Hi, I've got a new job for you. A rental firm that lends robotics kits to schools and colleges wants a palm-sized, self-balancing robot on two wheeled legs, for teaching control and programming. We'd build about 300 a year. It should be a mid-priced kit: neither a throwaway toy nor a lab instrument. Students will drop it, stall it and make it hop, so count on 8 N up at each wheel when it lands, about five times its weight. The firm's technician must be able to swap a broken leg with ordinary hand tools.

It has to fit a case pocket 125 mm wide and 105 mm long, stand no higher than 110 mm in its normal stance, and weigh under 360 g with its battery. It should raise and lower its body by at least 40 mm while balancing, drive at 0.3 m/s, climb a 15 degree ramp, and stand across that ramp with its body level. Plan on 3 W while it stands, and at least an hour per charge. The firm's chargers are for two-cell, 7.4 V lithium packs, so stay with those; a pupil must be able to change the pack without tools. Students program it over USB-C or by radio, and it needs a small display on its face. It's for dry classrooms, but the kits ride in a van that can reach 60 °C (the packs travel separately, kept cool).

We're a small-batch maker with a general machine shop, sheet-metal work, several kinds of 3D printer and an electronics bench. We have the usual outside suppliers for castings, mouldings, rubber, springs, circuit boards, plating and catalogue parts. Pick whatever suits the numbers.

# The design

**What the leg has to survive**

At a mass of 322 g, each tyre carries 0.322 × 9.81 / 2 = 1.6 N standing and 8 N landing. The 15° ramp asks 0.322 × 9.81 × sin 15° = 0.82 N of drive. Standing across it with a track of 86 mm puts one wheel 86 × tan 15° = 23 mm above the other, so the legs must move independently. The 40 mm of lift covers that, provided that the axle stays under the body while it rises.

**One hip motor, and an axle that stays put**

A plain swinging arm is the simplest leg. Working between 21 and 56° below level, it needs 40 / (sin 56° − sin 21°) = 85 mm of length for the lift, and it moves the axle 32 mm fore and aft. The robot would have to lean to follow. A second servo at each knee cures that, but adds 2 × 21 g. Even with the linkage's few grams saved, that takes most of the 38 g in hand, and it puts another lead down each leg.

I use a four-bar instead: a 52 mm thigh, a 49.5 mm shank with a 13 mm tail behind the knee, and a 51.5 mm link up to a pivot 18 mm behind and 16 mm above the hip. From 21 to 56° the body rises 45 mm, and the axle stays 2 to 4 mm behind the hip.

**Hip torque, and who takes the landing**

At its lowest working height the body rises 0.098 m per radian of thigh. The 39.5 g wheel motors sit on the axles and need no lifting, so each hip holds (0.161 − 0.0395) × 9.81 × 0.098 = 0.12 N m. A 21 g serial bus servo is rated at 0.15 N m and stalls at 0.44.

Landing is another matter: 8 × 0.098 = 0.78 N m at the bottom of the range, and still about 0.48 at the top. A servo that could hold this would be much heavier. I let the hip give way, until at 18.4° the shank meets a tooth on the side plate's lower edge. What remains of the landing goes from shank to plate, past the gears. Until then the gears are driven backward: the servo's maker must say what they bear, or the horn needs a slip clutch.

**Keeping the leg's weight off the servo**

A leg bolted to the servo's spline would load the servo's small bearings with every tilt and side knock. So the hip has its own shaft, a 7075 aluminium horn in two 8 × 12 × 3.5 ball bearings. A shoulder and a wire snap ring hold it endwise; it floats on the spline, which passes torque only. I estimate under 190 N per bearing at landing against a static rating of about 270 N, which is still to be tested.

The bearings sit in a nylon housing. Its spigot centres the side plate and the servo bracket, and a peg clocks them. The bracket holds the servo by its lugs and also ties the side plate to the floor.

**Knee and link**

The thigh forks round the shank. Two 4 × 7 × 2 bearings in the shank run on a hardened 4 mm dowel, pressed into both cheeks and tapped so that a screw can draw it out. The same bearing size serves both ends of the link.

Just before the fold stop, 8 N at the tyre acts 46 mm from the knee, while the link pulls 10.5 mm from it: 8 × 46 / 10.5 = 35 N. In the link's 5.5 × 2 mm bar, 2.75 mm off the line of pull, that makes 35 / 11 + 35 × 2.75 / 10.1 = 13 MPa, where phenolic laminate breaks at about 80. The 4 mm pins see less.

**Wheels without gears**

A small gearmotor would give more torque, but balancing reverses the wheel all the time, and 2° of gear play is 0.65 mm of dead travel at the tyre. A 2208 gimbal motor drives each 37.5 mm wheel directly. The ramp needs 0.82 × 0.01875 / 2 = 0.008 N m per wheel against 0.015 rated. 0.3 m/s is 153 rpm, far below the 128 × 7.4 = 947 rpm that the pack allows unloaded.

A magnet on the shaft faces an encoder board on the shank. The printed rim has three lugs between the bell's spokes and is bonded on. It carries a moulded rubber tyre.

**A body of plates, not a shell**

A moulded shell would need large tools for 300 robots a year. Two side plates, 2 mm thick, and a 1.5 mm floor are cut from phenolic laminate sheet. The main board, 59.4 × 59 mm, is the lid and stands on two brass posts at the rear. The front cover is milled from ABS: the radio's antenna lies over it, so it can't be metal. A recess 1.5 mm deep takes the 1.4 mm display glass just below the face.

**Printed nylon where shapes are awkward**

Thighs, shanks, brackets, housings, pivot bosses, rims and the battery holder are powder-printed in PA12. This needs no tooling, and left and right versions cost nothing extra. Printed bores aren't accurate enough for bearings, so the seats are reamed: 0.08 mm under the hip bearings and 0.05 under the knee's. From 20 to 60 °C nylon outgrows steel by roughly 0.0001 × 40 × 12 = 0.05 mm at the hip and 0.03 at the knee, which leaves 0.03 and 0.02 mm of grip, less reaming tolerance and creep. Horns and link pins are turned.

**Pack, power and wires**

The pack holds 7.4 × 0.7 = 5.2 Wh. It slides into a hood on the floor, snaps behind a tongue and comes out by a ribbon. With all four drives stalled the robot draws 3.5 A, so the plug is a 6.5 A type, followed by a 4 A fuse on the main board.

Three phase wires and four encoder wires run down each leg, looping past the pivot, through the knee fork and along the shank, with ties on link, tail and shank. The servo leads pass through slots in the floor. The two encoders share one address, so each has its own bus.

**Building and mending it**

Each side plate is built up on the bench with its leg, housing and bracket; the servo goes in last, lined up by the horn. Cover, display and board are joined, then the two sides go on, then the floor with the battery holder. The servo's zero is stored with the leg on its fold stop, so any tooth of the spline will do.

To change a leg, the technician takes out the pack, frees the leads, removes the floor (seven screws) and then three side screws, and swaps side plate, servo and leg as one.

**Check against the brief**

- Width and length: met; 112 of 125 mm wide, 86 long standing and 92 folded, of 105.
- Height in normal stance: met, under 100 of 110 mm with the wire loops.
- Mass: met, 322 of 360 g.
- Lift of 40 mm: met on travel, 45 mm; balancing meanwhile is to be tested.
- 0.3 m/s: met on motor speed.
- 15° ramp: met on torque, with nearly twice what is needed; grip and balance are to be tested. Level across it: met on travel, 23 of 45 mm.
- 8 N landing: the servos can't hold it; the fold stops must take it, to be tested once the gears' strength is known.
- Drops: not shown. A sideways fall lands on the motor shafts, 6 mm proud of the rims; the firm must name a height to size them for.
- Stalls: met on current, under the 4 A fuse. Heat is open: a stalled servo makes 6 × 1.2 = 7.2 W, so the firmware must cut it off in time.
- One hour at 3 W: met on capacity, 1.7 h; the 3 W is to be measured.
- Two-cell charger: met on voltage, missed on the plug: the pack's three-way plug may need an adapter lead, which the model doesn't have. The firm must tell us which sockets its chargers have, and a lead to suit goes into the kit.
- Pack change without tools: met, though it is drawn out between the servo leads.
- USB-C, radio and display: met; the radio module has no USB of its own, so a USB-to-serial converter on the main board, behind the socket, joins the two. USB carries data only, so programming needs the pack in.
- Leg swap with hand tools: met. Rim and tyre are bonded to the motor, so a worn tyre is a bench job.
- 60 °C in the van: not shown; the press fits' tolerance and creep are to be worked out and tested, and loose rings bonded.
- 300 a year: met; of the pieces we design, only the tyre needs a mould.
- Mid price: not costed; parts and hours must be added up before release.

Some weak spots stay open. With the power off the robot sinks onto its stops and tips over; the firm must say if it wants a stand. There are no brakes, no seals and no stop button; the switch cuts every drive. The wire loops at the rear are exposed and will be the first thing that students snag, so they need a guard, which isn't in the model yet. The pack's leads matter most: they loop there too, ahead of the 4 A fuse, and with no fuse nearer the cells a torn one could short the pack and start a fire. So the pack is ordered with two chip fuses on its own protection board, under the wrap: 5 A in the plus lead, which carries under 4 A even from a low pack, and 1 A in the tap between the cells, which carries no more than the charger's 0.7 A. Whichever two of the three leads touch, a fuse lies between them. At 3.2 × 1.6 mm each, the two take 10 mm² of a board that can fill the pack's 18 × 21 mm end.

design.py (build123d, millimetres) builds the pieces and their assembly, and ends with product, the parts list, where each made piece names the folder of its shop programs. Its other words: bodies: what moves as one, the first standing still; joins: how the copies of a body hold; joints: a tree, each at 0 in the pose drawn; stops: copies that meet at the end of a range; loops: pins that close a linkage; rolls: how it runs on the floor; cables: drawn only; order: each copy with the way it comes from, and how far; show: about six seconds of the product at work; along: threaded on before the wire is fixed; yearly: how many are made in a year; spec: the ratings, loads, sizes and flows of such a product; drives: what moves each axis; balances: it walks, flies, swims or balances. Part 1 of 2:

FILE: design.py
"""Palm-sized balancing robot with two wheeled four-bar legs (EN-01, display version)."""

import math

from build123d import *


# x is lateral, the face looks to -y. Body sizes count from the middle of the hip axis.
# Leg pieces have u along the link, w across it, and the lateral station (a name ending in _X) as z.

# Screws
M2, M2_CLEAR, M2_SUNK, M3_CLEAR = 2, 2.2, 4.6, 3.4
M2_LOOSE = 2.4  # where a piece is lined up before its screws are tightened
TAPPING_PILOT = 1.6  # screws for plastics, 2.0
INSERT_D, INSERT_HOLE_L, HORN_INSERT_HOLE_L = 3, 5, 3.6  # heat-set inserts M2
M2_CORE, M2_PITCH, TAP_RUN_OUT = 1.6, 0.4, 0.7
LEAD_IN = 0.3
HIP_PRESS, KNEE_PRESS, PIN_PRESS = 0.08, 0.05, 0.05  # a reamed seat in nylon is this much under its bearing or pin, and still grips at 60 C
PILOT_PLAY, PEG_D = 0.2, 2  # printed spigots and pegs in their holes
BOND_PLAY, PLUG_GRIP = 0.02, 0.04

# Four-bar
THIGH_L, SHANK_L, TAIL_L, LINK_L = 52, 49.5, 13, 51.5
PIVOT = (18, 16)  # upper pivot, behind and above the hip
THIGH_DOWN = 30  # as it stands, below level
THIGH_RANGE = (18.4, 56)  # from the fold stop, where the shank meets the side plate's tooth; it drives from 21 on
TYRE_D = 37.5

# Front cover
BODY_W, FRONT_Y, BODY_TOP, BODY_BOTTOM = 60, -25.5, 10.5, -14.5
BROW, CHIN, COVER_EDGE = 2.5, 5.2, 0.6  # chamfers
COVER_BACK, FLANGE_BACK, FLANGE_TOP = -18, -15.5, -8.3
ROOM_W, ROOM_H, ROOM_FLOOR, ROOM_R = 48.6, 16, -23, 1.6  # pocket for the servos' noses
ROOM_BOSS_W, ROOM_BOSS_Z, ROOM_BOSS_R = 5, 5.4, 0.8  # bosses for the board's screws hang into it
SCALLOP_D, SCALLOP_PITCH, SCALLOP_Z, SCALLOP_FLOOR = 7, 20, -15.5, -20
DISPLAY_W, DISPLAY_H, DISPLAY_T, DISPLAY_X, DISPLAY_Z, SCREEN_W = 38, 14.6, 1.4, 2, -0.5, 34
RECESS_PLAY, RECESS_DEPTH, RELIEF_D, RECESS_R = 0.2, 1.5, 1.5, 0.8
FLEX_W, FLEX_T, FLEX_X, FLEX_TAIL, FLEX_SLOT_L, FLEX_SLOT_W = 7.5, 0.2, 22, 0.6, 8.6, 2.2  # the lead has 14 ways at 0.5
SIDE_SCREWS = [(-22.4, 7.6), (-22.4, -2.7), (-18.2, -10.7)]
SIDE_PILOT_L, CHIN_PILOT_L = 4.5, 5
CHIN_SCREWS = [(x, -17.7) for x in (-23.5, 0, 23.5)]
BOARD_SCREWS = [(x, -20.4) for x in (-15, 15)]

# Side plates and floor
PLATE_T, FLOOR_T = 2, 1.5
PLATE_IN_X, PLATE_OUT_X = BODY_W / 2, BODY_W / 2 + PLATE_T
PLATE_BOTTOM, PLATE_TOP, EAR_R, EAR_SLOPE, BACK_LEAN = BODY_BOTTOM - FLOOR_T, 20.3, 7.5, 20, 6
TOOTH_Y, TOOTH_W, TOOTH_H = 13.5, 10, 3.6  # the leg's fold stop: what is left of a landing passes from the shank into the plate, not through the servo
GILL_AT, GILL_PITCH, GILL_L, GILL_W, GILL_SLOPE = (-15.8, 0.6), 5.2, 6.5, 2.1, -40
FLOOR_W, FLOOR_FRONT, FLOOR_BACK = BODY_W - 0.6, -20.3, 29
POSTS = [(x, 26) for x in (-25, 25)]
POST_AF, POST_L, POST_TAP = 3, BODY_TOP - BODY_BOTTOM, 6
LEAD_SLOT_X, LEAD_SLOT_Y, LEAD_SLOT_L, LEAD_SLOT_W = 8.5, 3, 11, 6  # passes a servo plug

# Pack, its pull ribbon, and the holder that shields it from the board's pins and the servos' lugs
BATTERY, BATTERY_EDGE, BATTERY_Y = (44, 18, 21), 1.5, 21.8
RIBBON_W, RIBBON_L, RIBBON_T = 14, 28, 0.2
BATTERY_Z = BODY_BOTTOM + RIBBON_T
BATTERY_FRONT, BATTERY_BACK, BATTERY_TOP = BATTERY_Y - BATTERY[1] / 2, BATTERY_Y + BATTERY[1] / 2, BATTERY_Z + BATTERY[2]
PAD, PAD_GAP = (30, 1.5, 8), 1.1  # foam, which presses the pack on the catch and gives when it swells
HOLDER_PLAY, HOLDER_WALL, HOLDER_ROOF, HOLDER_BACK, HOLDER_FOOT_W, HOLDER_FOOT_H = 0.3, 1, 1.4, 24, 5.4, 6.5
HOLDER_SCREWS, HOLDER_PEGS = ([(x, y) for x in (-25.5, 25.5)] for y in (14.5, 20))
LATCH_X, LATCH_W, LATCH_SLIT, LATCH_ROOT, LATCH_TIP_T = -10, 12, 0.6, 18.5, 1  # it lifts beside the pegs of the pack's socket
LATCH_BARB, LATCH_LEAD = BATTERY_EDGE + 0.3, 30  # it reaches past the pack's round edge, and bears square on its back

# Hip: bus servo 23 x 12 x 27.5 with a 25-tooth spline
SERVO_L, SERVO_W, SERVO_H, SERVO_NOSE, SERVO_COLLAR_D, SERVO_COLLAR_H = 23, 12, 27.5, -17.3, 11.5, 3
SERVO_X, SPLINE_X, LUG_X, LUG_T, LUG_SPAN, LUG_PITCH = 2.2, 30.2, 18, 1.5, 32, 27.8
SERVO_MID = SERVO_NOSE + SERVO_L / 2
LUG_HOLES = [(SERVO_MID + k * LUG_PITCH / 2, 0) for k in (-1, 1)]
SPLINE_D, SPLINE_ROOT, SPLINE_TEETH, SPLINE_L, SPLINE_PLAY = 4.95, 4.45, 25, 3.3, 0.04
BRACKET_H, BRACKET_TROUGH_H, BRACKET_NOSE_H, BRACKET_L, BRACKET_PLAY = 20.4, 16, 15, 32.4, 0.3
BRACKET_RIB_X, BRACKET_NOSE_X, BRACKET_SEAT_X, BRACKET_BACK_X, BRACKET_PAD_Y = 22.4, 23.4, 24.8, 29, -12.5
BRACKET_FOOT_W, BRACKET_FOOT_X = 5.6, 18  # ties the side plate to the floor; a driver reaches its screw between the wheels
FOOT_SCREWS = [(x, 0) for x in (-BRACKET_FOOT_X, BRACKET_FOOT_X)]
HIP_BEARING, HIP_BEARINGS_X = (8, 12, 3.5), (32.1, 37.1)  # two MR128 take the leg's weight, tilt and thrust
HOUSING_D, HOUSING_OUT_X = 24, 37
HOUSING_SPIGOT_D, HOUSING_SPIGOT_X, HOUSING_NOSE_D, HOUSING_RIB_D = 15, 29, 17, 10.8
HOUSING_NOSE_X = HIP_BEARINGS_X[1] + HIP_BEARING[2]
HOUSING_SCREW_R, HOUSING_SCREW_ANGLE = 9.8, 57
HOUSING_PEG = (-HOUSING_SCREW_R, 0)  # clocks the plate and the bracket
PEG_SLOT_L = 2.6  # the bracket's slot for the peg points at the spigot, and takes up the scatter between the two prints
HOUSING_SCREWS = [(a * HOUSING_SCREW_R * math.cos(math.radians(HOUSING_SCREW_ANGLE)), b * HOUSING_SCREW_R * math.sin(math.radians(HOUSING_SCREW_ANGLE))) for a in (-1, 1) for b in (-1, 1)]
HORN_X, HORN_FLANGE_X, HORN_D, HORN_T, HORN_SHOULDER_D = 30.5, 41, 21.4, 2, 9.2  # it ends 0.3 off the servo
HORN_SOCKET_L, HORN_BORE, HORN_BORE_L, HORN_MOUTH_D, HORN_SCREW_R, JOURNAL_PLAY = 4, 4.4, 5.5, 5.2, 7.9, 0.02
HORN_SEAT_X = HORN_FLANGE_X + HORN_T
SNAP_RING_WIRE, SNAP_RING_GAP, SNAP_RING_GROOVE_R, SNAP_RING_X = 0.8, 2, 0.5, 31.7  # DIN 7993 A8
HORN_SCREWS = [(HORN_SCREW_R * math.cos(math.radians(a)), HORN_SCREW_R * math.sin(math.radians(a))) for a in (0, 120, 240)]

# Thigh
THIGH_OUT_X, ARM_OUT_X, ARM_IN_X, CHEEK_IN_X = 47.5, 44.3, 36, 32.3
HUB = [(12, 37.8), (12, 39.5), (14, 39.5), (14, 42.3), (12.4, 44.8), (12.4, 46), (10.7, THIGH_OUT_X)]  # radius, station
HUB_HOLE, HUB_SCREW_X = 4.4, 44.5  # counterbore DIN 974-1 for an M2 cap head
ARM_TOP = [(0, 10.6), (12, 9.8), (22, 10.1), (31, 9.7)]
ARM_BOTTOM = [(0, -10.6), (6, -8.6), (12, -4.8), (21, -2.3), (31, -1.8)]
WEB = [(1, -13.8), (9, -10.6), (20, -2.4), (22, 9.9), (4, 13.3)]  # the hub's flange flows into the arm
WEB_TOP = [(1, -11), (6, -8.4), (15, -3), (16, 9.4), (3, 10.8)]
CROWN_END, CROWN_FOOT = 10.5, 19  # the hub's face runs out into the arm
KNEE_R, CHEEK_BOW = 4.8, (43, 7.1)
CHEEK_FACE = [(35.5, 0.2), (36, 7), (44, 5.2), (THIGH_L, 2.4)]
CHEEK_PANEL_EDGE, CHEEK_PANEL_DEPTH = 0.8, 0.4
GROOVE_W, GROOVE_PITCH, GROOVE_DEPTH, GROOVE_FROM, GROOVE_TO, GROOVE_MID = 1.7, 2.7, 1.8, 15, 31, 3.9
FORK_ROOT, FORK_PLAY, THRUST_D, THRUST_FOOT_D, THRUST_PLAY = 36.5, 0.5, 5.4, 7.4, 0.15
KNEE_PIN_X, KNEE_PIN_L, KNEE_PIN_TAP, KNEE_BORE_X = 32.8, 12, 4, 45.2

# Link, pivot boss and pins
LINK_X, LINK_T, LINK_W, EYE_D, TAIL_EYE_D, EYE_BLEND = 42.8, 2, 5.5, 11, 10, 2.5
LINK_EYES, LINK_DIP = [(0, 0), (LINK_L, 0)], 8
NICK_R, NICK_DEPTH = 2.5, 0.35  # seats the tie and tells the link's upper edge
PIN_BEARING = (4, 7, 2)  # MR74, in the link's eyes and in the knee
SHIM = (4, 6, 0.5)
SHIM_X = LINK_X - SHIM[2]
BOSS = [(7.5, PLATE_OUT_X), (7.5, 34), (5.5, 37), (5.5, SHIM_X)]  # radius, station
PIN_HEAD_D, PIN_HEAD_H, PIN_CROWN, PIN_SLOT_W, PIN_SLOT_DEPTH = 7.6, 1.6, 0.7, 1, 0.9
PIN_L, PIN_COLLAR, PIN_COLLAR_D, PIN_TAP, PIN_PLAY = 8.6, 0.3, 5.2, 5.5, 0.02
PIN_SEAT_X, PIN_SEAT_D = LINK_X + LINK_T - PIN_L - 0.7, PIN_BEARING[0] - PIN_PLAY - PIN_PRESS  # floor and size of the pin's bore
PIVOT_PIN_L, PIVOT_TIP_L, PIVOT_HOLE = 14.5, 2, 3.2  # the upper pin passes through its boss into a reamed hole in the plate

# Shank
BAR_IN_X, BAR_OUT_X, BAR_W, TAIL_IN_X = 36.3, SHIM_X, 10, 33.3
PANEL_FROM, PANEL_TO, PANEL_W, PANEL_DEPTH = 25, 43.5, 6.4, 1.2
ENCODER_X, MOTOR_X, DISC_CONE_X, DISC_FACE_D, DISC_BORE = 23.5, 29, 27.5, 23.4, 8
FOOT_LOW, FOOT_HIGH, GUARD_R, GUARD_T, GUARD_X, GUARD_EDGE = -12.5, 10.5, 22, 2.4, 46.5, 1
STRUT = [(ENCODER_X, 3, 6.5, 11.5), (28, 0, 13, 16.6), (BAR_IN_X, 0, 22.6, 26)]  # station, narrowing, u at the side and at the ridge
CRADLE_PLAY, CRADLE_LIP = 0.5, 1  # the strut's hollow round the motor's base ends in a blunt lip
WINDOW_W, WINDOW_IN_X, WINDOW_OUT_X = (-4, 7), 30.5, 35.4
TIE_W, TIE_T, TIE_HEAD, TIE_LINK_U, TIE_TAIL_U, TIE_SHANK_U = 2, 0.8, (2.6, 3.6, 3.6), 11, 56.2, 28.5

# Wheel: gimbal motor 2208; heights count from its mounting face
MOTOR_D, BASE_H, BASE_FLOOR, BASE_WALL, MOTOR_TAP = 27.5, 7.5, 2, 1.2, 4
MOTOR_HOLES = [(-8, 0), (8, 0), (0, -9.5), (0, 9.5)]  # M3, pairs 16 and 19 apart
MOTOR_SEAT_X, MOTOR_HEAD_D = 26.5, 6
VENT_Z, VENT_W, VENT_L = 3.8, 2.8, 11
TUBE_D, SHAFT_D, SHAFT_OUT, MOTOR_BEARING = 9, 3, 0.7, (3, 7, 3)
STATOR_D, STATOR_H, STATOR_Z, SLOTS, POLES, COIL_T = 22, 8, 9.5, 12, 14, 1.5
BELL_Z, BELL_RING, BELL_WALL, SPOKE_TOP, SPOKE_TIP, SPOKE_W, SPOKE_ROOT = 7.8, 20.2, 1.2, 25, 1.6, 3.8, 6
BELL_BOSS_D, BELL_TOP, BELL_HOLE_R = 9, 27, 5.8
MAGNET_D, MAGNET_H = 4, 2
RIM_X, RIM_OUT_X, RIM_D, RIM_FACE_D, RIM_SEAT_D, RIM_LUG_R, RIM_PLAY = 37, 50, 35.3, 32.6, 33.5, 11.8, 0.3
TYRE_X, TYRE_W, TYRE_EDGE = 38.5, 9, 0.6
ENCODER_D, ENCODER_EAR_D, ENCODER_EAR, ENCODER_BOSS_D, ENCODER_SOCKET_U = 21.6, 5, 11.3, 5.6, 5
ENCODER_EARS = [(0, -ENCODER_EAR), (0, ENCODER_EAR)]

# Main board and what stands on it; sockets are JST EH, PH, GH and SH, and Molex Nano-Fit for the pack
BOARD_T, BOARD_W, BOARD_FRONT, BOARD_BACK, BOARD_R = 1.6, 59.4, -23, 36, 2.5
BOARD_TOP = BODY_TOP + BOARD_T
RADIO = (18, 25.5, 0.8)
RADIO_AT = (0, BOARD_FRONT + RADIO[1] / 2)
USB = (8.94, 7.3, 3.2)
USB_AT = (23, BOARD_FRONT + USB[1] / 2)
USB_CONVERTER, USB_CONVERTER_AT = (5, 5, 0.85), (23, -10)  # the radio module has no USB of its own
IMU = (20.5, 15.5, 1.6)
IMU_AT = (0, 11.3)
SWITCH = (4.4, 8.6, 4.7)
SWITCH_AT, SWITCH_LEG_PITCH, SWITCH_LEG_HOLE = (-15.5, 2.5), 8.2, 1.5
BUTTON, BUTTON_BASE_H, BUTTONS_AT = (3.2, 4.2, 2.5), 1.7, [(-26, -19), (-21, -19)]
SPARE_SOCKET, SPARE_SOCKET_AT = (6, 4.2, 2.9), (-27.1, 13.3)
BATTERY_SOCKET, SERVO_SOCKET, MOTOR_SOCKET, SIGNAL_SOCKET = (8.4, 8.5, 6.2), (10, 6.7, 4.2), (7.9, 6.2, 4.8), (8.2, 4.2, 4.2)
SOCKET_WALL, PLUG_OUT, BATTERY_PLUG_OUT = 0.6, 1.6, 7
BATTERY_SOCKET_AT, SERVO_SOCKET_AT, MOTOR_SOCKET_AT, SIGNAL_SOCKET_AT = (0, 24.5), (10.4, 22.5), (19.4, 12.5), (21.5, 32.3)
BATTERY_PEG_Y, BATTERY_PEG_PITCH, BATTERY_PEG_HOLE = BATTERY_SOCKET_AT[1] + 5.26, 5, 1.7  # Nano-Fit 105313
DISPLAY_SOCKET, DISPLAY_SOCKET_AT = (11.6, 5.6, 2), (7, -9.9)  # under the board's front
WIRE_D, SERVO_WIRE_D, BATTERY_WIRE_D = 0.9, 1.1, 1.5
HARNESS_X = 39.2

UP = (Align.CENTER, Align.CENTER, Align.MIN)
DOWN = (Align.CENTER, Align.CENTER, Align.MAX)


def polar(length, angle, start=(0, 0)):
    return (start[0] + length * math.cos(math.radians(angle)), start[1] + length * math.sin(math.radians(angle)))


def bearing_of(a, b):
    return math.degrees(math.atan2(b[1] - a[1], b[0] - a[0]))


def four_bar(thigh_down):
    """Knee, tail pivot and axle (y, z from the hip) for a thigh so far below level."""
    knee = polar(THIGH_L, -thigh_down)
    span = math.dist(knee, PIVOT)
    opening = math.degrees(math.acos((TAIL_L**2 + span**2 - LINK_L**2) / (2 * TAIL_L * span)))
    rise = bearing_of(knee, PIVOT) - opening
    return knee, polar(TAIL_L, rise, knee), polar(-SHANK_L, rise, knee)


KNEE, TAIL, AXLE = four_bar(THIGH_DOWN)
HIP_Z = TYRE_D / 2 - AXLE[1]


def drill_z(places, d, z0, z1):
    """Bores along z, cut from the part that is being built."""
    with Locations(*[(x, y, z0) for x, y in places]):
        Cylinder(d / 2, z1 - z0, align=UP, mode=Mode.SUBTRACT)


def lead_in(at, d, z, way):
    """A chamfer at the mouth of a bore that opens toward way along z."""
    with Locations(Location((*at, z), (0 if way > 0 else 180, 0, 0))):
        Cone(d / 2 - LEAD_IN, d / 2 + LEAD_IN, 2 * LEAD_IN, align=DOWN, mode=Mode.SUBTRACT)


def spline_outline(play):
    """The servo's 25-tooth spline."""
    step = 360 / SPLINE_TEETH
    return [polar((d + play) / 2, (k + share) * step) for k in range(SPLINE_TEETH) for d, share in ((SPLINE_D, 0), (SPLINE_ROOT, 0.5))]


def recess_corners():
    """Middles of the reliefs that clear the sharp corners of the display and of its lead."""
    inset = RELIEF_D / 4
    glass = [(DISPLAY_X + a * (DISPLAY_W / 2 + RECESS_PLAY - inset), DISPLAY_Z + b * (DISPLAY_H / 2 + RECESS_PLAY - inset)) for a in (-1, 1) for b in (-1, 1)]
    return glass + [(FLEX_X + FLEX_SLOT_W / 2 - inset, DISPLAY_Z + b * (FLEX_SLOT_L / 2 - inset)) for b in (-1, 1)]


def room_outline():
    """The pocket in the cover's back, as x and z."""
    with BuildSketch(mode=Mode.PRIVATE) as room:
        Rectangle(ROOM_W, ROOM_H)
        with Locations(*[(x, ROOM_BOSS_Z) for x, _ in BOARD_SCREWS]):
            Rectangle(ROOM_BOSS_W, ROOM_H, align=(Align.CENTER, Align.MIN), mode=Mode.SUBTRACT)
        bottom, _, top = room.vertices().group_by(Axis.Y)
        fillet([*bottom, *top], ROOM_R)
        fillet(room.vertices().filter_by_position(Axis.Y, ROOM_BOSS_Z - 0.01, ROOM_BOSS_Z + 0.01), ROOM_BOSS_R)
    return room.sketch


# ---------------------------------------------------------------- body


def make_front_cover():
    """Of plastic, since the radio module's antenna lies on its top."""
    room, face = room_outline(), Plane.XZ.offset(-FRONT_Y)
    with BuildPart() as cover:
        with BuildSketch(Plane.YZ):
            Polygon((FRONT_Y, BODY_BOTTOM + CHIN), (FRONT_Y + CHIN, BODY_BOTTOM), (FLANGE_BACK, BODY_BOTTOM), (FLANGE_BACK, FLANGE_TOP), (COVER_BACK, FLANGE_TOP), (COVER_BACK, BODY_TOP), (FRONT_Y + BROW, BODY_TOP), (FRONT_Y, BODY_TOP - BROW), align=None)
        extrude(amount=BODY_W / 2, both=True)
        with BuildSketch():
            with Locations((-BODY_W / 2, FRONT_Y), (BODY_W / 2, FRONT_Y)):
                RegularPolygon(COVER_EDGE, 4)
        extrude(amount=-BODY_BOTTOM, both=True, mode=Mode.SUBTRACT)
        with BuildSketch(Plane.XZ.offset(-ROOM_FLOOR)):
            add(room)
        extrude(amount=ROOM_FLOOR - COVER_BACK, mode=Mode.SUBTRACT)
        with BuildSketch(face):  # display recess
            with Locations((DISPLAY_X, DISPLAY_Z)):
                Rectangle(DISPLAY_W + 2 * RECESS_PLAY, DISPLAY_H + 2 * RECESS_PLAY)
            with Locations(*recess_corners()):
                Circle(RELIEF_D / 2)
        extrude(amount=-RECESS_DEPTH, mode=Mode.SUBTRACT)
        with BuildSketch(face):  # slot for the display's flexible lead
            with Locations((FLEX_X, DISPLAY_Z)):
                RectangleRounded(FLEX_SLOT_W, FLEX_SLOT_L, RECESS_R)
        extrude(amount=FRONT_Y - ROOM_FLOOR, mode=Mode.SUBTRACT)
        with BuildSketch(face):
            with Locations((0, SCALLOP_Z)), GridLocations(SCALLOP_PITCH, 0, 3, 1):
                Circle(SCALLOP_D / 2)
        extrude(amount=FRONT_Y - SCALLOP_FLOOR, mode=Mode.SUBTRACT)
        for side in (-1, 1):
            with Locations(*[Plane((side * BODY_W / 2, y, z), z_dir=(side, 0, 0)) for y, z in SIDE_SCREWS]):
                Cylinder(TAPPING_PILOT / 2, SIDE_PILOT_L, align=DOWN, mode=Mode.SUBTRACT)
        drill_z(CHIN_SCREWS, TAPPING_PILOT, BODY_BOTTOM, BODY_BOTTOM + CHIN_PILOT_L)
        drill_z(BOARD_SCREWS, TAPPING_PILOT, ROOM_BOSS_Z, BODY_TOP)
    return cover.part


def make_side_plate():
    touch = polar(EAR_R, 90 + EAR_SLOPE, PIVOT)
    ear_foot = (touch[0] - (touch[1] - PLATE_TOP) / math.tan(math.radians(EAR_SLOPE)), PLATE_TOP)
    brow = (FRONT_Y, BODY_TOP - BROW)
    shoulder = (FRONT_Y + PLATE_TOP - brow[1], PLATE_TOP)
    nape = polar(EAR_R, -BACK_LEAN, PIVOT)
    heel = (nape[0] - (nape[1] - PLATE_BOTTOM) * math.tan(math.radians(BACK_LEAN)), PLATE_BOTTOM)
    tooth = [(TOOTH_Y - TOOTH_W / 2, PLATE_BOTTOM), (TOOTH_Y, PLATE_BOTTOM - TOOTH_H), (TOOTH_Y + TOOTH_W / 2, PLATE_BOTTOM)]
    chin = [(FRONT_Y, BODY_BOTTOM + CHIN), (FRONT_Y + CHIN + FLOOR_T, PLATE_BOTTOM)]
    rounds = [(shoulder, 10), (ear_foot, 12), (brow, 2), (chin[0], 2), (chin[1], 2), (tooth[0], 2), (tooth[1], 2.5), (tooth[2], 2), (heel, 2)]
    with BuildPart() as plate:
        with BuildSketch() as outline:
            with BuildLine():
                Polyline(touch, ear_foot, shoulder, brow, *chin, *tooth, heel, nape)
                RadiusArc(nape, touch, -EAR_R)
            make_face()
            for corner, radius in rounds:
                fillet(outline.vertices().sort_by_distance(corner)[0], radius)
            with Locations(GILL_AT), GridLocations(0, GILL_PITCH, 1, 3):
                SlotOverall(GILL_L, GILL_W, rotation=GILL_SLOPE, mode=Mode.SUBTRACT)
        extrude(amount=PLATE_T, dir=(0, 0, 1))
        drill_z(SIDE_SCREWS, M2_CLEAR, 0, PLATE_T)
        drill_z([*HOUSING_SCREWS, HOUSING_PEG], M2_CLEAR, 0, PLATE_T)
        drill_z([PIVOT], PIVOT_HOLE, 0, PLATE_T)
        drill_z([(0, 0)], HOUSING_SPIGOT_D + PILOT_PLAY, 0, PLATE_T)
    return plate.part


def make_floor_plate():
    with BuildPart() as floor:
        with BuildSketch():
            with Locations((0, (FLOOR_FRONT + FLOOR_BACK) / 2)):
                RectangleRounded(FLOOR_W, FLOOR_BACK - FLOOR_FRONT, 1)
            with Locations((-LEAD_SLOT_X, LEAD_SLOT_Y), (LEAD_SLOT_X, LEAD_SLOT_Y)):
                RectangleRounded(LEAD_SLOT_L, LEAD_SLOT_W, 1.5, mode=Mode.SUBTRACT)
        extrude(amount=FLOOR_T)
        drill_z(CHIN_SCREWS + POSTS, M2_CLEAR, 0, FLOOR_T)
        drill_z(HOLDER_SCREWS + HOLDER_PEGS, M2_CLEAR, 0, FLOOR_T)
        drill_z(FOOT_SCREWS, M2_LOOSE, 0, FLOOR_T)
    return floor.part


def make_post():
    with BuildPart() as post:
        with BuildSketch():
            RegularPolygon(POST_AF / 2, 6, major_radius=False, rotation=30)
        extrude(amount=POST_L)
        drill_z([(0, 0)], M2, 0, POST_TAP)
        drill_z([(0, 0)], M2, POST_L - POST_TAP, POST_L)
    return post.part


def make_display():
    """OLED glass, its back on z = 0, with the flexible lead folded round its ledge."""
    fold = FLEX_X - DISPLAY_X
    with BuildPart() as display:
        Box(DISPLAY_W, DISPLAY_H, DISPLAY_T / 2, align=UP)
        with Locations(((SCREEN_W - DISPLAY_W) / 2, 0, 0)):
            Box(SCREEN_W, DISPLAY_H, DISPLAY_T, align=UP)
        with BuildSketch(Plane.XZ):
            with BuildLine():
                FilletPolyline((DISPLAY_W / 2 - 2, DISPLAY_T / 2), (fold, DISPLAY_T / 2), (fold, -FLEX_TAIL), radius=0.6)
            trace(line_width=FLEX_T)
        extrude(amount=FLEX_W / 2, both=True)
    return display.part


def make_battery():
    with BuildPart() as battery:
        Box(*BATTERY, align=UP)
        fillet(battery.edges().filter_by(Axis.X), BATTERY_EDGE)
    return battery.part


def make_battery_pad():
    with BuildPart() as pad:
        Box(*PAD, align=(Align.CENTER, Align.MIN, Align.CENTER))
    return pad.part


def make_battery_ribbon():
    """Half of it is stuck under the pack, the other half stands out behind"""
    with BuildPart() as strip:
        with BuildSketch():
            RectangleRounded(RIBBON_W, RIBBON_L, 2)
        extrude(amount=RIBBON_T)
    return strip.part


def make_battery_holder():
    """A hood on the floor plate, open behind. The tongue in its roof snaps over the pack's edge; a finger lifts it"""
    half, front, ceiling = BATTERY[0] / 2 + HOLDER_PLAY, BATTERY_FRONT - PAD_GAP, BATTERY_TOP + HOLDER_PLAY
    barb_z = BATTERY_TOP - LATCH_BARB
    tip_y = BATTERY_BACK + HOLDER_PLAY + LATCH_BARB / math.tan(math.radians(LATCH_LEAD))
    corner = (Align.CENTER, Align.MIN, Align.MIN)
    with BuildPart() as holder:
        with Locations((0, front - HOLDER_WALL, BODY_BOTTOM)):
            Box(2 * (half + HOLDER_WALL), HOLDER_BACK - front + HOLDER_WALL, ceiling + HOLDER_ROOF - BODY_BOTTOM, align=corner)
        with BuildSketch(Plane.XY.offset(BODY_BOTTOM)):  # feet
            for screw, peg in zip(HOLDER_SCREWS, HOLDER_PEGS):
                SlotArc(Edge.make_line(screw, peg), HOLDER_FOOT_W)
        extrude(amount=HOLDER_FOOT_H)
        with Locations(*[(x, y, BODY_BOTTOM) for x, y in HOLDER_PEGS]):
            Cylinder(PEG_D / 2, FLOOR_T - 0.2, align=DOWN)
        chamfer(holder.edges().group_by(Axis.Z)[0], LEAD_IN)
        with Locations((0, front, BODY_BOTTOM)):
            Box(2 * half, BATTERY[1], ceiling - BODY_BOTTOM, align=corner, mode=Mode.SUBTRACT)
        chamfer(holder.faces().sort_by(Axis.Y)[-1].edges().filter_by(Axis.Z).filter_by(lambda e: abs(e.center().X) < half + 0.1), LEAD_IN)
        with Locations((LATCH_X, LATCH_ROOT, ceiling)):
            Box(LATCH_W + 2 * LATCH_SLIT, BATTERY[1], HOLDER_ROOF, align=corner, mode=Mode.SUBTRACT)
        with BuildSketch(Plane.YZ.offset(LATCH_X)):  # tongue and barb; it tapers, for room under the board
            barb = [(BATTERY_BACK, ceiling), (BATTERY_BACK, barb_z), (BATTERY_BACK + HOLDER_PLAY, barb_z), (tip_y, BATTERY_TOP)]
            Polygon((LATCH_ROOT, ceiling), *barb, (tip_y, BATTERY_TOP + LATCH_TIP_T), (BATTERY_BACK, ceiling + LATCH_TIP_T), (LATCH_ROOT, ceiling + HOLDER_ROOF), align=None)
        extrude(amount=LATCH_W / 2, both=True)
        drill_z(HOLDER_SCREWS, TAPPING_PILOT, BODY_BOTTOM, BODY_BOTTOM + HOLDER_FOOT_H)
    return holder.part


# ---------------------------------------------------------------- hip


def make_servo_case():
    with BuildPart() as case:
        with BuildSketch(Plane.XY.offset(SERVO_X)):
            with Locations((SERVO_MID, 0)):
                RectangleRounded(SERVO_L, SERVO_W, 1)
        extrude(amount=SERVO_H - SERVO_COLLAR_H)
        with BuildSketch(Plane.XY.offset(LUG_X)):
            with Locations((SERVO_MID, 0)):
                RectangleRounded(LUG_SPAN, SERVO_W - 2, 2)
        extrude(amount=-LUG_T)
        with Locations((0, 0, SERVO_X + SERVO_H)):
            Cylinder(SERVO_COLLAR_D / 2 - 0.2, SERVO_COLLAR_H, align=DOWN)
        drill_z(LUG_HOLES, M2_CLEAR, LUG_X - LUG_T, LUG_X)
        drill_z([(0, 0)], 7.06, SERVO_X + SERVO_H - 5, SPLINE_X)
    return case.part


def make_servo_output():
    with BuildPart() as output:
        with Locations((0, 0, SPLINE_X)):
            Cylinder(3.5, SPLINE_X - (SERVO_X + SERVO_H - 5) - 0.05, align=DOWN)
        with BuildSketch(Plane.XY.offset(SPLINE_X)):
            Polygon(*spline_outline(0), align=None)
        extrude(amount=SPLINE_L)
        drill_z([(0, 0)], M2, SPLINE_X - 1, SPLINE_X + SPLINE_L)
    return output.part


def make_servo_bracket():
    """A trough round the servo, which it carries by the lugs. It sits on the hip housing's spigot and stands on the floor plate"""
    rear, front, rib_front = SERVO_MID + BRACKET_L / 2, COVER_BACK + BRACKET_PLAY, FLANGE_BACK + BRACKET_PLAY
    pocket_x = SERVO_X + SERVO_H - SERVO_COLLAR_H + BRACKET_PLAY
    with BuildPart() as bracket:
        with Locations((SERVO_MID, 0, LUG_X)):  # its nose reaches into the front cover
            Box(BRACKET_L, BRACKET_NOSE_H, BRACKET_NOSE_X - LUG_X, align=UP)
        chamfer(bracket.edges().filter_by(Axis.X), 2 * LEAD_IN)
        for x0, x1, y0, high, corner in (
            (LUG_X, BRACKET_BACK_X, front, BRACKET_TROUGH_H, LEAD_IN),  # trough, low enough to pass under the board's pins
            (BRACKET_RIB_X, BRACKET_BACK_X, rib_front, BRACKET_H, 2),  # ribs
            (BRACKET_BACK_X, PLATE_IN_X, BRACKET_PAD_Y, BRACKET_H, 2),  # pad on the plate, which leaves the gills open
        ):
            with BuildSketch(Plane.XY.offset(x0)):
                with Locations(((y0 + rear) / 2, 0)):
                    RectangleRounded(rear - y0, high, corner)
            extrude(amount=x1 - x0)
        with Locations((0, BODY_BOTTOM, PLATE_IN_X)):  # foot
            Box(BRACKET_FOOT_W, -BODY_BOTTOM - SERVO_W / 2 - BRACKET_PLAY, PLATE_IN_X - BRACKET_FOOT_X + BRACKET_FOOT_W / 2, align=(Align.CENTER, Align.MIN, Align.MAX))
        with BuildSketch(Plane.XZ.offset(-BODY_BOTTOM)):
            with Locations((0, BRACKET_FOOT_X)):
                Circle(INSERT_D / 2)
        extrude(amount=-INSERT_HOLE_L, mode=Mode.SUBTRACT)
        with BuildSketch(Plane.XY.offset(LUG_X)):
            with Locations((SERVO_MID, 0)):
                RectangleRounded(SERVO_L + 2 * BRACKET_PLAY, SERVO_W + 2 * BRACKET_PLAY, 1)
        extrude(amount=pocket_x - LUG_X, mode=Mode.SUBTRACT)
        with Locations((front, 0, BRACKET_NOSE_X)):
            Box(2, SERVO_W, pocket_x - BRACKET_NOSE_X, align=UP, mode=Mode.SUBTRACT)
        drill_z([(0, 0)], SERVO_COLLAR_D + 2 * BRACKET_PLAY, LUG_X, PLATE_IN_X)
        with BuildSketch(Plane.XY.offset(HOUSING_SPIGOT_X - BRACKET_PLAY)):  # the spigot centres it, the peg only clocks it
            Circle((HOUSING_SPIGOT_D + PILOT_PLAY) / 2)
            with Locations(HOUSING_PEG):
                SlotOverall(PEG_SLOT_L, PEG_D + PILOT_PLAY)
        extrude(amount=PLATE_IN_X - HOUSING_SPIGOT_X + BRACKET_PLAY, mode=Mode.SUBTRACT)
        drill_z(HOUSING_SCREWS, M2_LOOSE, LUG_X, PLATE_IN_X)
        with BuildSketch(Plane.XY.offset(LUG_X)):  # room for the screw heads
            with Locations(*HOUSING_SCREWS):
                Rectangle(4.2, 5)
        extrude(amount=BRACKET_SEAT_X - LUG_X, mode=Mode.SUBTRACT)
        drill_z(LUG_HOLES, TAPPING_PILOT, LUG_X, BRACKET_NOSE_X)
    return bracket.part


def make_right_servo_bracket():
    return mirror(make_servo_bracket(), Plane.XZ)


def make_hip_housing():
    """A bearing goes in from each end, against a rib. The spigot centres plate and bracket; the nose reaches into the thigh's hub."""
    bore, width = HIP_BEARING[1:]
    with BuildPart() as housing:
        with Locations((0, 0, PLATE_OUT_X)):
            Cylinder(HOUSING_D / 2, HOUSING_OUT_X - PLATE_OUT_X, align=UP)
        chamfer(housing.edges().filter_by(GeomType.CIRCLE).sort_by(Axis.Z)[-1], LEAD_IN)
        with Locations((0, 0, HOUSING_OUT_X)):
            Cylinder(HOUSING_NOSE_D / 2, HOUSING_NOSE_X - HOUSING_OUT_X, align=UP)
        for at, d in (((0, 0), HOUSING_SPIGOT_D), (HOUSING_PEG, PEG_D)):
            with Locations((*at, PLATE_OUT_X)):
                Cylinder(d / 2, PLATE_OUT_X - HOUSING_SPIGOT_X, align=DOWN)
        chamfer(housing.edges().group_by(Axis.Z)[0], LEAD_IN)
        drill_z([(0, 0)], HOUSING_RIB_D, HOUSING_SPIGOT_X, HOUSING_NOSE_X)
        drill_z([(0, 0)], bore + PILOT_PLAY, HOUSING_SPIGOT_X, HIP_BEARINGS_X[0] - LEAD_IN)
        for x in HIP_BEARINGS_X:  # bearing seats
            drill_z([(0, 0)], bore - HIP_PRESS, x, x + width)
        with Locations((0, 0, HIP_BEARINGS_X[0])):
            Cone((bore + PILOT_PLAY) / 2, (bore - HIP_PRESS) / 2, LEAD_IN, align=DOWN, mode=Mode.SUBTRACT)
        lead_in((0, 0), bore, HOUSING_NOSE_X, 1)
        drill_z(HOUSING_SCREWS, TAPPING_PILOT, PLATE_OUT_X, HOUSING_OUT_X)
    return housing.part


def horn_profile():
    """Radius and height of the horn's outside, from the end that sits on the servo to the face under the thigh."""
    journal, shoulder, flange = (HIP_BEARING[0] - JOURNAL_PLAY) / 2, HORN_SHOULDER_D / 2, HORN_D / 2
    seat, under, end = (x - HORN_X for x in (HOUSING_NOSE_X, HORN_FLANGE_X, HORN_SEAT_X))
    return [(journal - LEAD_IN, 0), (journal, LEAD_IN), (journal, seat), (shoulder, seat), (shoulder, under), (flange, under), (flange, end - LEAD_IN), (flange - LEAD_IN, end)]


def make_hip_horn():
    """The hip's shaft, held in its two bearings by a shoulder and a snap ring. It floats on the spline, so that the servo gets torque only"""
    outside, end = horn_profile(), HORN_SEAT_X - HORN_X
    with BuildPart() as horn:
        with BuildSketch(Plane.XZ):
            Polygon((0, HORN_MOUTH_D / 2), (HORN_MOUTH_D / 2, 0), *outside, (0, end), align=None)
            with Locations(((HIP_BEARING[0] - SNAP_RING_WIRE) / 2 + SNAP_RING_GROOVE_R, SNAP_RING_X - HORN_X)):
                Circle(SNAP_RING_GROOVE_R, mode=Mode.SUBTRACT)
        revolve(axis=Axis.Z)
        drill_z([(0, 0)], M2, 0, end)
        drill_z([(0, 0)], HORN_BORE, 0, HORN_BORE_L)  # with room for the broach's chips
        with BuildSketch():  # 25-tooth servo spline, 4.95
            Polygon(*spline_outline(SPLINE_PLAY), align=None)
        extrude(amount=HORN_SOCKET_L, mode=Mode.SUBTRACT)
        with Locations(*[Location((x, y, HORN_FLANGE_X - HORN_X), (180, 0, 0)) for x, y in HORN_SCREWS]):
            CounterSinkHole(M2_CLEAR / 2, M2_SUNK / 2, HORN_T, 90)
    return horn.part


# ---------------------------------------------------------------- leg


def cheek_outline(x, front, back, bow, nose):
    """One level of a knee cheek: a straight front, a bowed back and a round nose."""
    top, bottom = polar(nose, 75, (THIGH_L, 0)), polar(nose, -95, (THIGH_L, 0))
    with BuildSketch(Plane.XY.offset(x), mode=Mode.PRIVATE) as level:
        with BuildLine():
            Polyline(back, front, bottom)
            ThreePointArc(bottom, (THIGH_L + nose, 0), top)
            ThreePointArc(top, bow, back)
        make_face()
    return level.sketch.face()


def make_thigh():
    knee = (THIGH_L, 0)
    base = (ARM_BOTTOM[-1], ARM_TOP[-1], CHEEK_BOW, KNEE_R)
    face = (*CHEEK_FACE[:3], CHEEK_FACE[3][1])
    slot = (BAR_IN_X - FORK_PLAY, BAR_OUT_X + FORK_PLAY)
    panel = Face(cheek_outline(THIGH_OUT_X, *face).outer_wire().offset_2d(-CHEEK_PANEL_EDGE))  # sunk in the outer cheek
    with BuildPart() as thigh:
        with BuildSketch(Plane.XY.offset(ARM_IN_X)):  # arm
            with BuildLine():
                Spline(*ARM_TOP)
                Spline(*ARM_BOTTOM)
                Line(ARM_TOP[0], ARM_BOTTOM[0])
                Line(ARM_TOP[-1], ARM_BOTTOM[-1])
            make_face()
        extrude(amount=THIGH_OUT_X - ARM_IN_X, dir=(0, 0, 1))
        with BuildSketch(Plane.XZ):  # the crown falls to the arm
            with BuildLine():
                Spline((CROWN_END, THIGH_OUT_X), (CROWN_FOOT, ARM_OUT_X), tangents=((1, -0.3), (1, 0)))
                Polyline((CROWN_FOOT, ARM_OUT_X), (THIGH_L, ARM_OUT_X), (THIGH_L, THIGH_OUT_X), (CROWN_END, THIGH_OUT_X))
            make_face()
        extrude(amount=HUB[2][0], both=True, mode=Mode.SUBTRACT)
        drill_z([(0, 0)], HOUSING_D + 1.2, ARM_IN_X, HUB[0][1])
        with BuildSketch(Plane.XZ):  # hub
            Polygon((0, HUB[0][1]), *HUB, (0, THIGH_OUT_X), align=None)
        revolve(axis=Axis.Z)
        for x, outline in ((HUB[2][1], WEB), (HUB[3][1], WEB), (HUB[4][1] + 0.4, WEB_TOP)):
            with BuildSketch(Plane.XY.offset(x)):
                Polygon(*outline, align=None)
        loft(ruled=True)
        extrude(cheek_outline(ARM_IN_X, *base), amount=ARM_OUT_X - ARM_IN_X, dir=(0, 0, 1))  # fork
        loft([cheek_outline(ARM_OUT_X, *base), cheek_outline(THIGH_OUT_X, *face)], ruled=True)
        loft([cheek_outline(ARM_IN_X, *base), cheek_outline(CHEEK_IN_X, *face[:3], KNEE_R - 1)], ruled=True)
        with Locations((FORK_ROOT, 0, slot[0])):
            Box(THIGH_L, 3 * BAR_W, slot[1] - slot[0], align=(Align.MIN, Align.CENTER, Align.MIN), mode=Mode.SUBTRACT)
        with Locations((*knee, slot[0]), Location((*knee, slot[1]), (180, 0, 0))):  # seats for the inner rings; their slopes lead the shank in
            Cone(THRUST_FOOT_D / 2, THRUST_D / 2, FORK_PLAY - THRUST_PLAY, align=UP)
        extrude(panel, amount=CHEEK_PANEL_DEPTH, dir=(0, 0, -1), mode=Mode.SUBTRACT)
        with BuildSketch(Plane.XY.offset(ARM_OUT_X - GROOVE_DEPTH)):
            with Locations(((GROOVE_FROM + GROOVE_TO) / 2, GROOVE_MID)), GridLocations(0, GROOVE_PITCH, 1, 4):
                SlotOverall(GROOVE_TO - GROOVE_FROM - 0.4, GROOVE_W)
        extrude(amount=THIGH_OUT_X - ARM_OUT_X + GROOVE_DEPTH, mode=Mode.SUBTRACT)
        drill_z([knee], PIN_BEARING[0] - KNEE_PRESS, CHEEK_IN_X, KNEE_BORE_X)  # both cheeks, reamed in line
        lead_in(knee, PIN_BEARING[0], CHEEK_IN_X, -1)
        drill_z([(0, 0)], HORN_D + 2 * PILOT_PLAY, HUB[0][1], HORN_FLANGE_X)  # horn seat
        with Locations((0, 0, HORN_FLANGE_X)):
            Cone(HORN_D / 2 + PILOT_PLAY, (HORN_D + PILOT_PLAY) / 2, LEAD_IN, align=UP, mode=Mode.SUBTRACT)
        drill_z([(0, 0)], HORN_D + PILOT_PLAY, HORN_FLANGE_X, HORN_SEAT_X)
        drill_z(HORN_SCREWS, INSERT_D, HORN_SEAT_X, HORN_SEAT_X + HORN_INSERT_HOLE_L)
        drill_z([(0, 0)], M2_LOOSE, HORN_SEAT_X, HUB_SCREW_X)
        drill_z([(0, 0)], HUB_HOLE, HUB_SCREW_X, THIGH_OUT_X)
    return thigh.part

def make_shank():
    knee, tail = (SHANK_L, 0), (SHANK_L + TAIL_L, 0)
    half = BAR_W / 2
    cradle = (MOTOR_D + CRADLE_PLAY) / 2
    lip_u = math.sqrt(cradle**2 - (FOOT_LOW + CRADLE_LIP) ** 2)
    with BuildPart() as shank:
        for x, less, side, ridge in STRUT:  # strut from the motor disc to the mudguard
            with BuildSketch(Plane.XY.offset(x)):
                Polygon((4, FOOT_LOW + less), (side, FOOT_LOW + less), (ridge, -half), (ridge, half), (side, FOOT_HIGH - less), (4, FOOT_HIGH - less), align=None)
        loft(ruled=True)
        with BuildSketch(Plane.XY.offset(ENCODER_X)):
            Circle(GUARD_R)
            Rectangle(SHANK_L * 2, BAR_W)
        extrude(amount=BAR_IN_X - ENCODER_X, mode=Mode.INTERSECT)
        with BuildSketch(Plane.XZ):  # mudguard
            Polygon((GUARD_R - GUARD_T, BAR_IN_X), (GUARD_R, BAR_IN_X), (GUARD_R, GUARD_X - GUARD_EDGE), (GUARD_R - GUARD_EDGE, GUARD_X), (GUARD_R - GUARD_T, GUARD_X), align=None)
        revolve(axis=Axis.Z)
        with Locations((0, FOOT_LOW, 0)):
            Box(SHANK_L, FOOT_HIGH - FOOT_LOW, GUARD_X, align=Align.MIN, mode=Mode.INTERSECT)
        with BuildSketch(Plane.XY.offset(BAR_IN_X)):  # bar and tail
            SlotCenterPoint((tail[0] / 2, 0), tail, BAR_W)
            Circle(GUARD_R - 1, mode=Mode.SUBTRACT)
        extrude(amount=BAR_OUT_X - BAR_IN_X)
        with Locations((*tail, TAIL_IN_X)):
            Cylinder(half, BAR_IN_X - TAIL_IN_X, align=UP)
        with BuildSketch(Plane.XY.offset(MOTOR_X)):  # cradle round the motor's base
            Circle(cradle)
            Rectangle(2 * lip_u, 2 * cradle)
        extrude(amount=BAR_IN_X - MOTOR_X, mode=Mode.SUBTRACT)
        with BuildSketch(Plane.XZ):  # motor disc
            Polygon((0, ENCODER_X), (DISC_FACE_D / 2, ENCODER_X), (MOTOR_D / 2, DISC_CONE_X), (MOTOR_D / 2, MOTOR_X), (0, MOTOR_X), align=None)
        revolve(axis=Axis.Z)
        with Locations(*[(*ear, ENCODER_X) for ear in ENCODER_EARS]):
            Cylinder(ENCODER_BOSS_D / 2, MOTOR_X - ENCODER_X - 1, align=UP)
        with BuildSketch(Plane.XY.offset(BAR_OUT_X)):  # sunk panel
            with Locations(((PANEL_FROM + PANEL_TO) / 2, 0)):
                RectangleRounded(PANEL_TO - PANEL_FROM, PANEL_W, 1)
        extrude(amount=-PANEL_DEPTH, mode=Mode.SUBTRACT)
        with Locations((TIE_TAIL_U, 0, BAR_IN_X + TIE_T), (TIE_TAIL_U, 0, BAR_OUT_X)):  # the tail's tie lies sunk, clear of fork and link
            Box(TIE_W + 0.2, BAR_W, TIE_T, align=DOWN, mode=Mode.SUBTRACT)
        with Locations((0, WINDOW_W[0], WINDOW_IN_X)):  # way for the phase wires
            Box(STRUT[-1][-1], WINDOW_W[1] - WINDOW_W[0], WINDOW_OUT_X - WINDOW_IN_X, align=Align.MIN, mode=Mode.SUBTRACT)
        drill_z([(0, 0)], DISC_BORE, ENCODER_X, MOTOR_X)
        with BuildSketch(Plane.XY.offset(ENCODER_X)):  # room for the sensor and its capacitors
            RectangleRounded(DISC_BORE - 1, 2 * ENCODER_EAR - 6, 1.5)
        extrude(amount=2, mode=Mode.SUBTRACT)
        drill_z(MOTOR_HOLES[:2], M3_CLEAR, ENCODER_X, MOTOR_X)
        drill_z(MOTOR_HOLES[:2], MOTOR_HEAD_D, ENCODER_X, MOTOR_SEAT_X)
        drill_z(ENCODER_EARS, INSERT_D, ENCODER_X, ENCODER_X + 4)
        drill_z([knee], PIN_BEARING[1] - 1, BAR_IN_X, BAR_OUT_X)
        for x, way in ((BAR_IN_X, -1), (BAR_OUT_X, 1)):  # bearing seats
            drill_z([knee], PIN_BEARING[1] - KNEE_PRESS, *sorted((x, x - way * PIN_BEARING[2])))
            lead_in(knee, PIN_BEARING[1], x, way)
        drill_z([tail], PIN_SEAT_D, PIN_SEAT_X, SHIM_X)
        lead_in(tail, PIN_BEARING[0], SHIM_X, 1)
        with Locations(Location((*tail, TAIL_IN_X), (180, 0, 0))):
            CounterSinkHole(M2_CLEAR / 2, M2_SUNK / 2, BAR_IN_X - TAIL_IN_X, 90)
    return shank.part


def make_right_thigh():
    return mirror(make_thigh(), Plane.XZ)


def make_right_shank():
    return mirror(make_shank(), Plane.XZ)


def make_link():
    high, low = EYE_D / 2, EYE_D / 2 - LINK_W
    nose, chin = polar(TAIL_EYE_D / 2, 90 - LINK_DIP, LINK_EYES[1]), polar(TAIL_EYE_D / 2, 225, LINK_EYES[1])
    bend, neck = (nose[0] - (high - nose[1]) / math.tan(math.radians(LINK_DIP)), high), (chin[0] + chin[1] - low, low)
    with BuildPart() as link:
        with BuildSketch() as outline:
            with BuildLine():  # the bar runs along the top of the eyes, clear of the thigh
                Polyline(neck, (0, low), (0, high), bend, nose)
                RadiusArc(nose, (LINK_L + TAIL_EYE_D / 2, 0), TAIL_EYE_D / 2)
                RadiusArc((LINK_L + TAIL_EYE_D / 2, 0), chin, TAIL_EYE_D / 2)
                Line(chin, neck)
            make_face()
            Circle(EYE_D / 2)
            for corner, radius in (((EYE_D / 2, low), EYE_BLEND), (neck, EYE_BLEND), (bend, 10 * EYE_BLEND)):
                fillet(outline.vertices().sort_by_distance(corner)[0], radius)
            with Locations((TIE_LINK_U, high + NICK_R - NICK_DEPTH)):
                Circle(NICK_R, mode=Mode.SUBTRACT)
        extrude(amount=LINK_T, dir=(0, 0, 1))
        drill_z(LINK_EYES, PIN_BEARING[1] + BOND_PLAY, 0, LINK_T)  # seats of the bonded bearings
    return link.part


def make_pivot_boss():
    with BuildPart() as boss:
        with BuildSketch(Plane.XZ):
            Polygon((0, PLATE_OUT_X), *BOSS, (0, SHIM_X), align=None)
        revolve(axis=Axis.Z)
        fillet(boss.edges().filter_by(GeomType.CIRCLE).filter_by(lambda e: abs(e.arc_center.Z - BOSS[2][1]) < 0.01), 4)
        drill_z([(0, 0)], PIN_SEAT_D, PLATE_OUT_X, SHIM_X)
        lead_in((0, 0), PIN_BEARING[0], SHIM_X, 1)
    return boss.part


def pin_barrel(length, tip):
    """Radius and height of a link's pin, from its tapped end to its collar; a tip of that length is turned down for the plate."""
    barrel, end = (PIN_BEARING[0] - PIN_PLAY) / 2, ((PIVOT_HOLE if tip else PIN_BEARING[0]) - PIN_PLAY) / 2
    step = [(end, tip - length), (barrel, tip - length + barrel - end)] if tip else []
    return [(end - LEAD_IN, -length), (end, LEAD_IN - length), *step, (barrel, 0)]


def make_link_pin(length=PIN_L, tip=0):
    """A binding post: slotted head, plain barrel, tapped end. The collar on z = 0 bears on the inner ring."""
    head, top = PIN_HEAD_D / 2, PIN_COLLAR + PIN_HEAD_H
    with BuildPart() as pin:
        with BuildSketch(Plane.XZ):
            with BuildLine():
                Polyline((0, top), (0, -length), *pin_barrel(length, tip), (PIN_COLLAR_D / 2, 0), (PIN_COLLAR_D / 2, PIN_COLLAR), (head, PIN_COLLAR), (head, top - PIN_CROWN))
                TangentArc((0, top), (head, top - PIN_CROWN), tangent=(1, 0))
            make_face()
        revolve(axis=Axis.Z)
        with Locations((0, 0, top)):
            Box(PIN_HEAD_D + 1, PIN_SLOT_W, PIN_SLOT_DEPTH, align=DOWN, mode=Mode.SUBTRACT)
        drill_z([(0, 0)], M2, -length, PIN_TAP - length)
        drill_z([(0, 0)], M2_CORE, -length, PIN_TAP + TAP_RUN_OUT - length)
    return pin.part


def make_pivot_pin():
    return make_link_pin(PIVOT_PIN_L, PIVOT_TIP_L)


def make_knee_pin():
    """A dowel through the inner cheek and both bearings into the outer cheek; a screw in its end draws it out."""
    with BuildPart() as pin:
        Cylinder(PIN_BEARING[0] / 2, KNEE_PIN_L, align=UP)
        chamfer(pin.edges().filter_by(GeomType.CIRCLE), LEAD_IN)
        drill_z([(0, 0)], M2, 0, KNEE_PIN_TAP)
    return pin.part


def make_tie(corners, head_at, tail):
    """A cable tie drawn closed round the corners (w, station); its head lies outside head_at, and tail is what is left of the strap."""
    with BuildPart() as tie:
        with BuildSketch():
            room = Polygon(*corners, align=None, mode=Mode.PRIVATE)
            offset(room, TIE_T)
            add(room, mode=Mode.SUBTRACT)
        extrude(amount=TIE_W / 2, both=True)
        way = math.copysign(1, head_at[0])
        with Locations((head_at[0] + way * (TIE_HEAD[0] / 2 + TIE_T / 2), head_at[1], 0)):
            Box(*TIE_HEAD)
            Box(TIE_T, TIE_HEAD[1] / 2 + tail, TIE_W, align=(Align.CENTER, Align.MIN, Align.CENTER))
    return tie.part


def bar_and_wires(sunk):
    half, top, inner, outer = BAR_W / 2, BAR_W / 2 + 2.3, BAR_IN_X + sunk, BAR_OUT_X - sunk
    return [(-half, inner), (half, inner), (top, BAR_IN_X + TIE_T), (top, outer), (-half, outer)]


def make_shank_tie():
    return make_tie(bar_and_wires(0), (BAR_W / 2 + 2.3, BAR_IN_X + 3), 0.6)


def make_tail_tie():
    return make_tie(bar_and_wires(TIE_T), (-BAR_W / 2, BAR_OUT_X - 1), 4)


def make_link_tie():
    low, high, out = EYE_D / 2 - LINK_W, EYE_D / 2, LINK_X + LINK_T
    return make_tie([(low, out), (low, LINK_X), (high - 2.4, LINK_X - 4.4), (high, LINK_X - 4.4), (high, out)], (high, LINK_X - 3.2), 0.3)


# ---------------------------------------------------------------- wheel


def make_motor_base():
    with BuildPart() as base:
        Cylinder(MOTOR_D / 2, BASE_H, align=UP)
        chamfer(base.edges().filter_by(GeomType.CIRCLE), LEAD_IN)
        drill_z([(0, 0)], MOTOR_D - 2 * BASE_WALL, BASE_FLOOR, BASE_H)
        for angle in (0, 90):
            with BuildSketch(Plane.XZ.rotated((0, 0, angle))):
                with Locations((0, VENT_Z)):
                    SlotOverall(VENT_L, VENT_W)
            extrude(amount=MOTOR_D, both=True, mode=Mode.SUBTRACT)
        with Locations(*MOTOR_HOLES):
            Cylinder(2.3, MOTOR_TAP + 0.5, align=UP)
        Cylinder(TUBE_D / 2, STATOR_Z + STATOR_H + 1, align=UP)
        drill_z(MOTOR_HOLES, 3, 0, MOTOR_TAP)
        drill_z([(0, 0)], MOTOR_BEARING[1], 0, BELL_RING)
    return base.part


def make_motor_stator():
    with BuildPart() as stator:
        with BuildSketch(Plane.XY.offset(STATOR_Z)):
            Circle(STATOR_D / 2)
            Circle(STATOR_D / 2 - 0.8, mode=Mode.SUBTRACT)
            with PolarLocations(STATOR_D / 2, SLOTS, start_angle=180 / SLOTS):
                Rectangle(3, 1.2, mode=Mode.SUBTRACT)
            with PolarLocations((STATOR_D + TUBE_D) / 4, SLOTS):
                Rectangle((STATOR_D - TUBE_D) / 2 - 0.6, 1.4)
            Circle(TUBE_D / 2 + 1.2)
            Circle(TUBE_D / 2, mode=Mode.SUBTRACT)
        extrude(amount=STATOR_H)
    return stator.part


def make_motor_winding():
    """A coil on each tooth, and the wire that runs from coil to coil."""
    start, end = TUBE_D / 2 + 1.4, STATOR_D / 2 - 1.2
    with BuildPart() as coil:
        for r, wide in ((start, 2.9), (end, 4.4)):
            with BuildSketch(Plane.YZ.offset(r)):
                with Locations((0, STATOR_Z + STATOR_H / 2)):
                    SlotOverall(STATOR_H + 2 * COIL_T + wide - 2.9, wide, rotation=90)
        loft(ruled=True)
        with Locations((0, 0, STATOR_Z)):
            Box(STATOR_D, 1.4, STATOR_H, align=UP, mode=Mode.SUBTRACT)
    with BuildPart() as winding:
        with PolarLocations(0, SLOTS):
            add(coil.part)
        with Locations((0, 0, STATOR_Z - COIL_T)):
            Torus(start + 0.8, 0.5)
    return winding.part


def spoke_window(grow):
    """The room between two spokes, about +x."""
    apex = (SPOKE_W / 2 + grow) / math.sin(math.radians(30))
    with BuildSketch(mode=Mode.PRIVATE) as window:
        Polygon((apex, 0), polar(MOTOR_D, -30, (apex, 0)), polar(MOTOR_D, 30, (apex, 0)), align=None)
        fillet(window.vertices().sort_by(Axis.X)[0], SPOKE_ROOT - SPOKE_W)
    return window.sketch


def make_motor_bell():
    r, inside = MOTOR_D / 2, MOTOR_D / 2 - BELL_WALL
    with BuildPart() as bell:
        with BuildSketch(Plane.XZ):
            Polygon((inside, BELL_Z), (r, BELL_Z), (r, SPOKE_TOP - SPOKE_TIP), (r - SPOKE_TIP, SPOKE_TOP), (BELL_BOSS_D / 2, SPOKE_TOP), (BELL_BOSS_D / 2, BELL_TOP - 0.5), (BELL_BOSS_D / 2 - 0.5, BELL_TOP), (SHAFT_D / 2, BELL_TOP), (SHAFT_D / 2, BELL_RING + 0.5), (inside, BELL_RING + 0.5), align=None)
        revolve(axis=Axis.Z)
        window = spoke_window(0)
        with BuildSketch(Plane.XY.offset(BELL_RING)):
            with PolarLocations(0, 6, start_angle=30):
                add(window)
        extrude(amount=BELL_TOP, mode=Mode.SUBTRACT)
        drill_z([polar(BELL_HOLE_R, a) for a in (60, 180, 300)], M2, SPOKE_TOP - 3, BELL_TOP)
    return bell.part


def make_motor_magnets():
    inside = MOTOR_D / 2 - BELL_WALL
    with BuildPart() as magnets:
        with BuildSketch(Plane.XY.offset(STATOR_Z)):
            Circle(inside)
            Circle(STATOR_D / 2 + 0.25, mode=Mode.SUBTRACT)
            with PolarLocations(STATOR_D / 2, POLES):
                Rectangle(2 * (inside - STATOR_D / 2 - 0.3), 1, mode=Mode.SUBTRACT)
        extrude(amount=STATOR_H)
    return magnets.part


def make_motor_shaft():
    with BuildPart() as shaft:
        with Locations((0, 0, -SHAFT_OUT)):
            Cylinder(SHAFT_D / 2, BELL_TOP + SHAFT_OUT + 0.2, align=UP)
        chamfer(shaft.edges().sort_by(Axis.Z)[-1], LEAD_IN)
        Cylinder(MAGNET_D / 2, SHAFT_OUT, align=DOWN)
    return shaft.part


def make_rim():
    lip, face, seat, bore = RIM_D / 2, RIM_FACE_D / 2, RIM_SEAT_D / 2, (MOTOR_D + RIM_PLAY) / 2
    ring = MOTOR_X + BELL_RING
    with BuildPart() as rim:
        with BuildSketch(Plane.XZ):
            Polygon((bore + LEAD_IN, RIM_X), (seat, RIM_X), (lip, RIM_X + 0.8), (lip, TYRE_X), (seat, TYRE_X), (seat, TYRE_X + TYRE_W), (lip, TYRE_X + TYRE_W), (lip, RIM_OUT_X - 1.4), (face, RIM_OUT_X), (bore, RIM_OUT_X), (bore, RIM_X + LEAD_IN), align=None)
        revolve(axis=Axis.Z)
        window = spoke_window(RIM_PLAY / 2)
        with BuildSketch(Plane.XY.offset(ring)):  # three lugs key it between the motor's spokes
            with PolarLocations(0, 3, start_angle=30):
                add(window)
            Circle(bore + 1, mode=Mode.INTERSECT)
            Circle(RIM_LUG_R, mode=Mode.SUBTRACT)
        extrude(amount=RIM_OUT_X - ring)
    return rim.part


def make_tyre():
    with BuildPart() as tyre:
        Cylinder(TYRE_D / 2, TYRE_W, align=UP)
        fillet(tyre.edges().filter_by(GeomType.CIRCLE), TYRE_EDGE)
        drill_z([(0, 0)], RIM_SEAT_D, 0, TYRE_W)
    return tyre.part
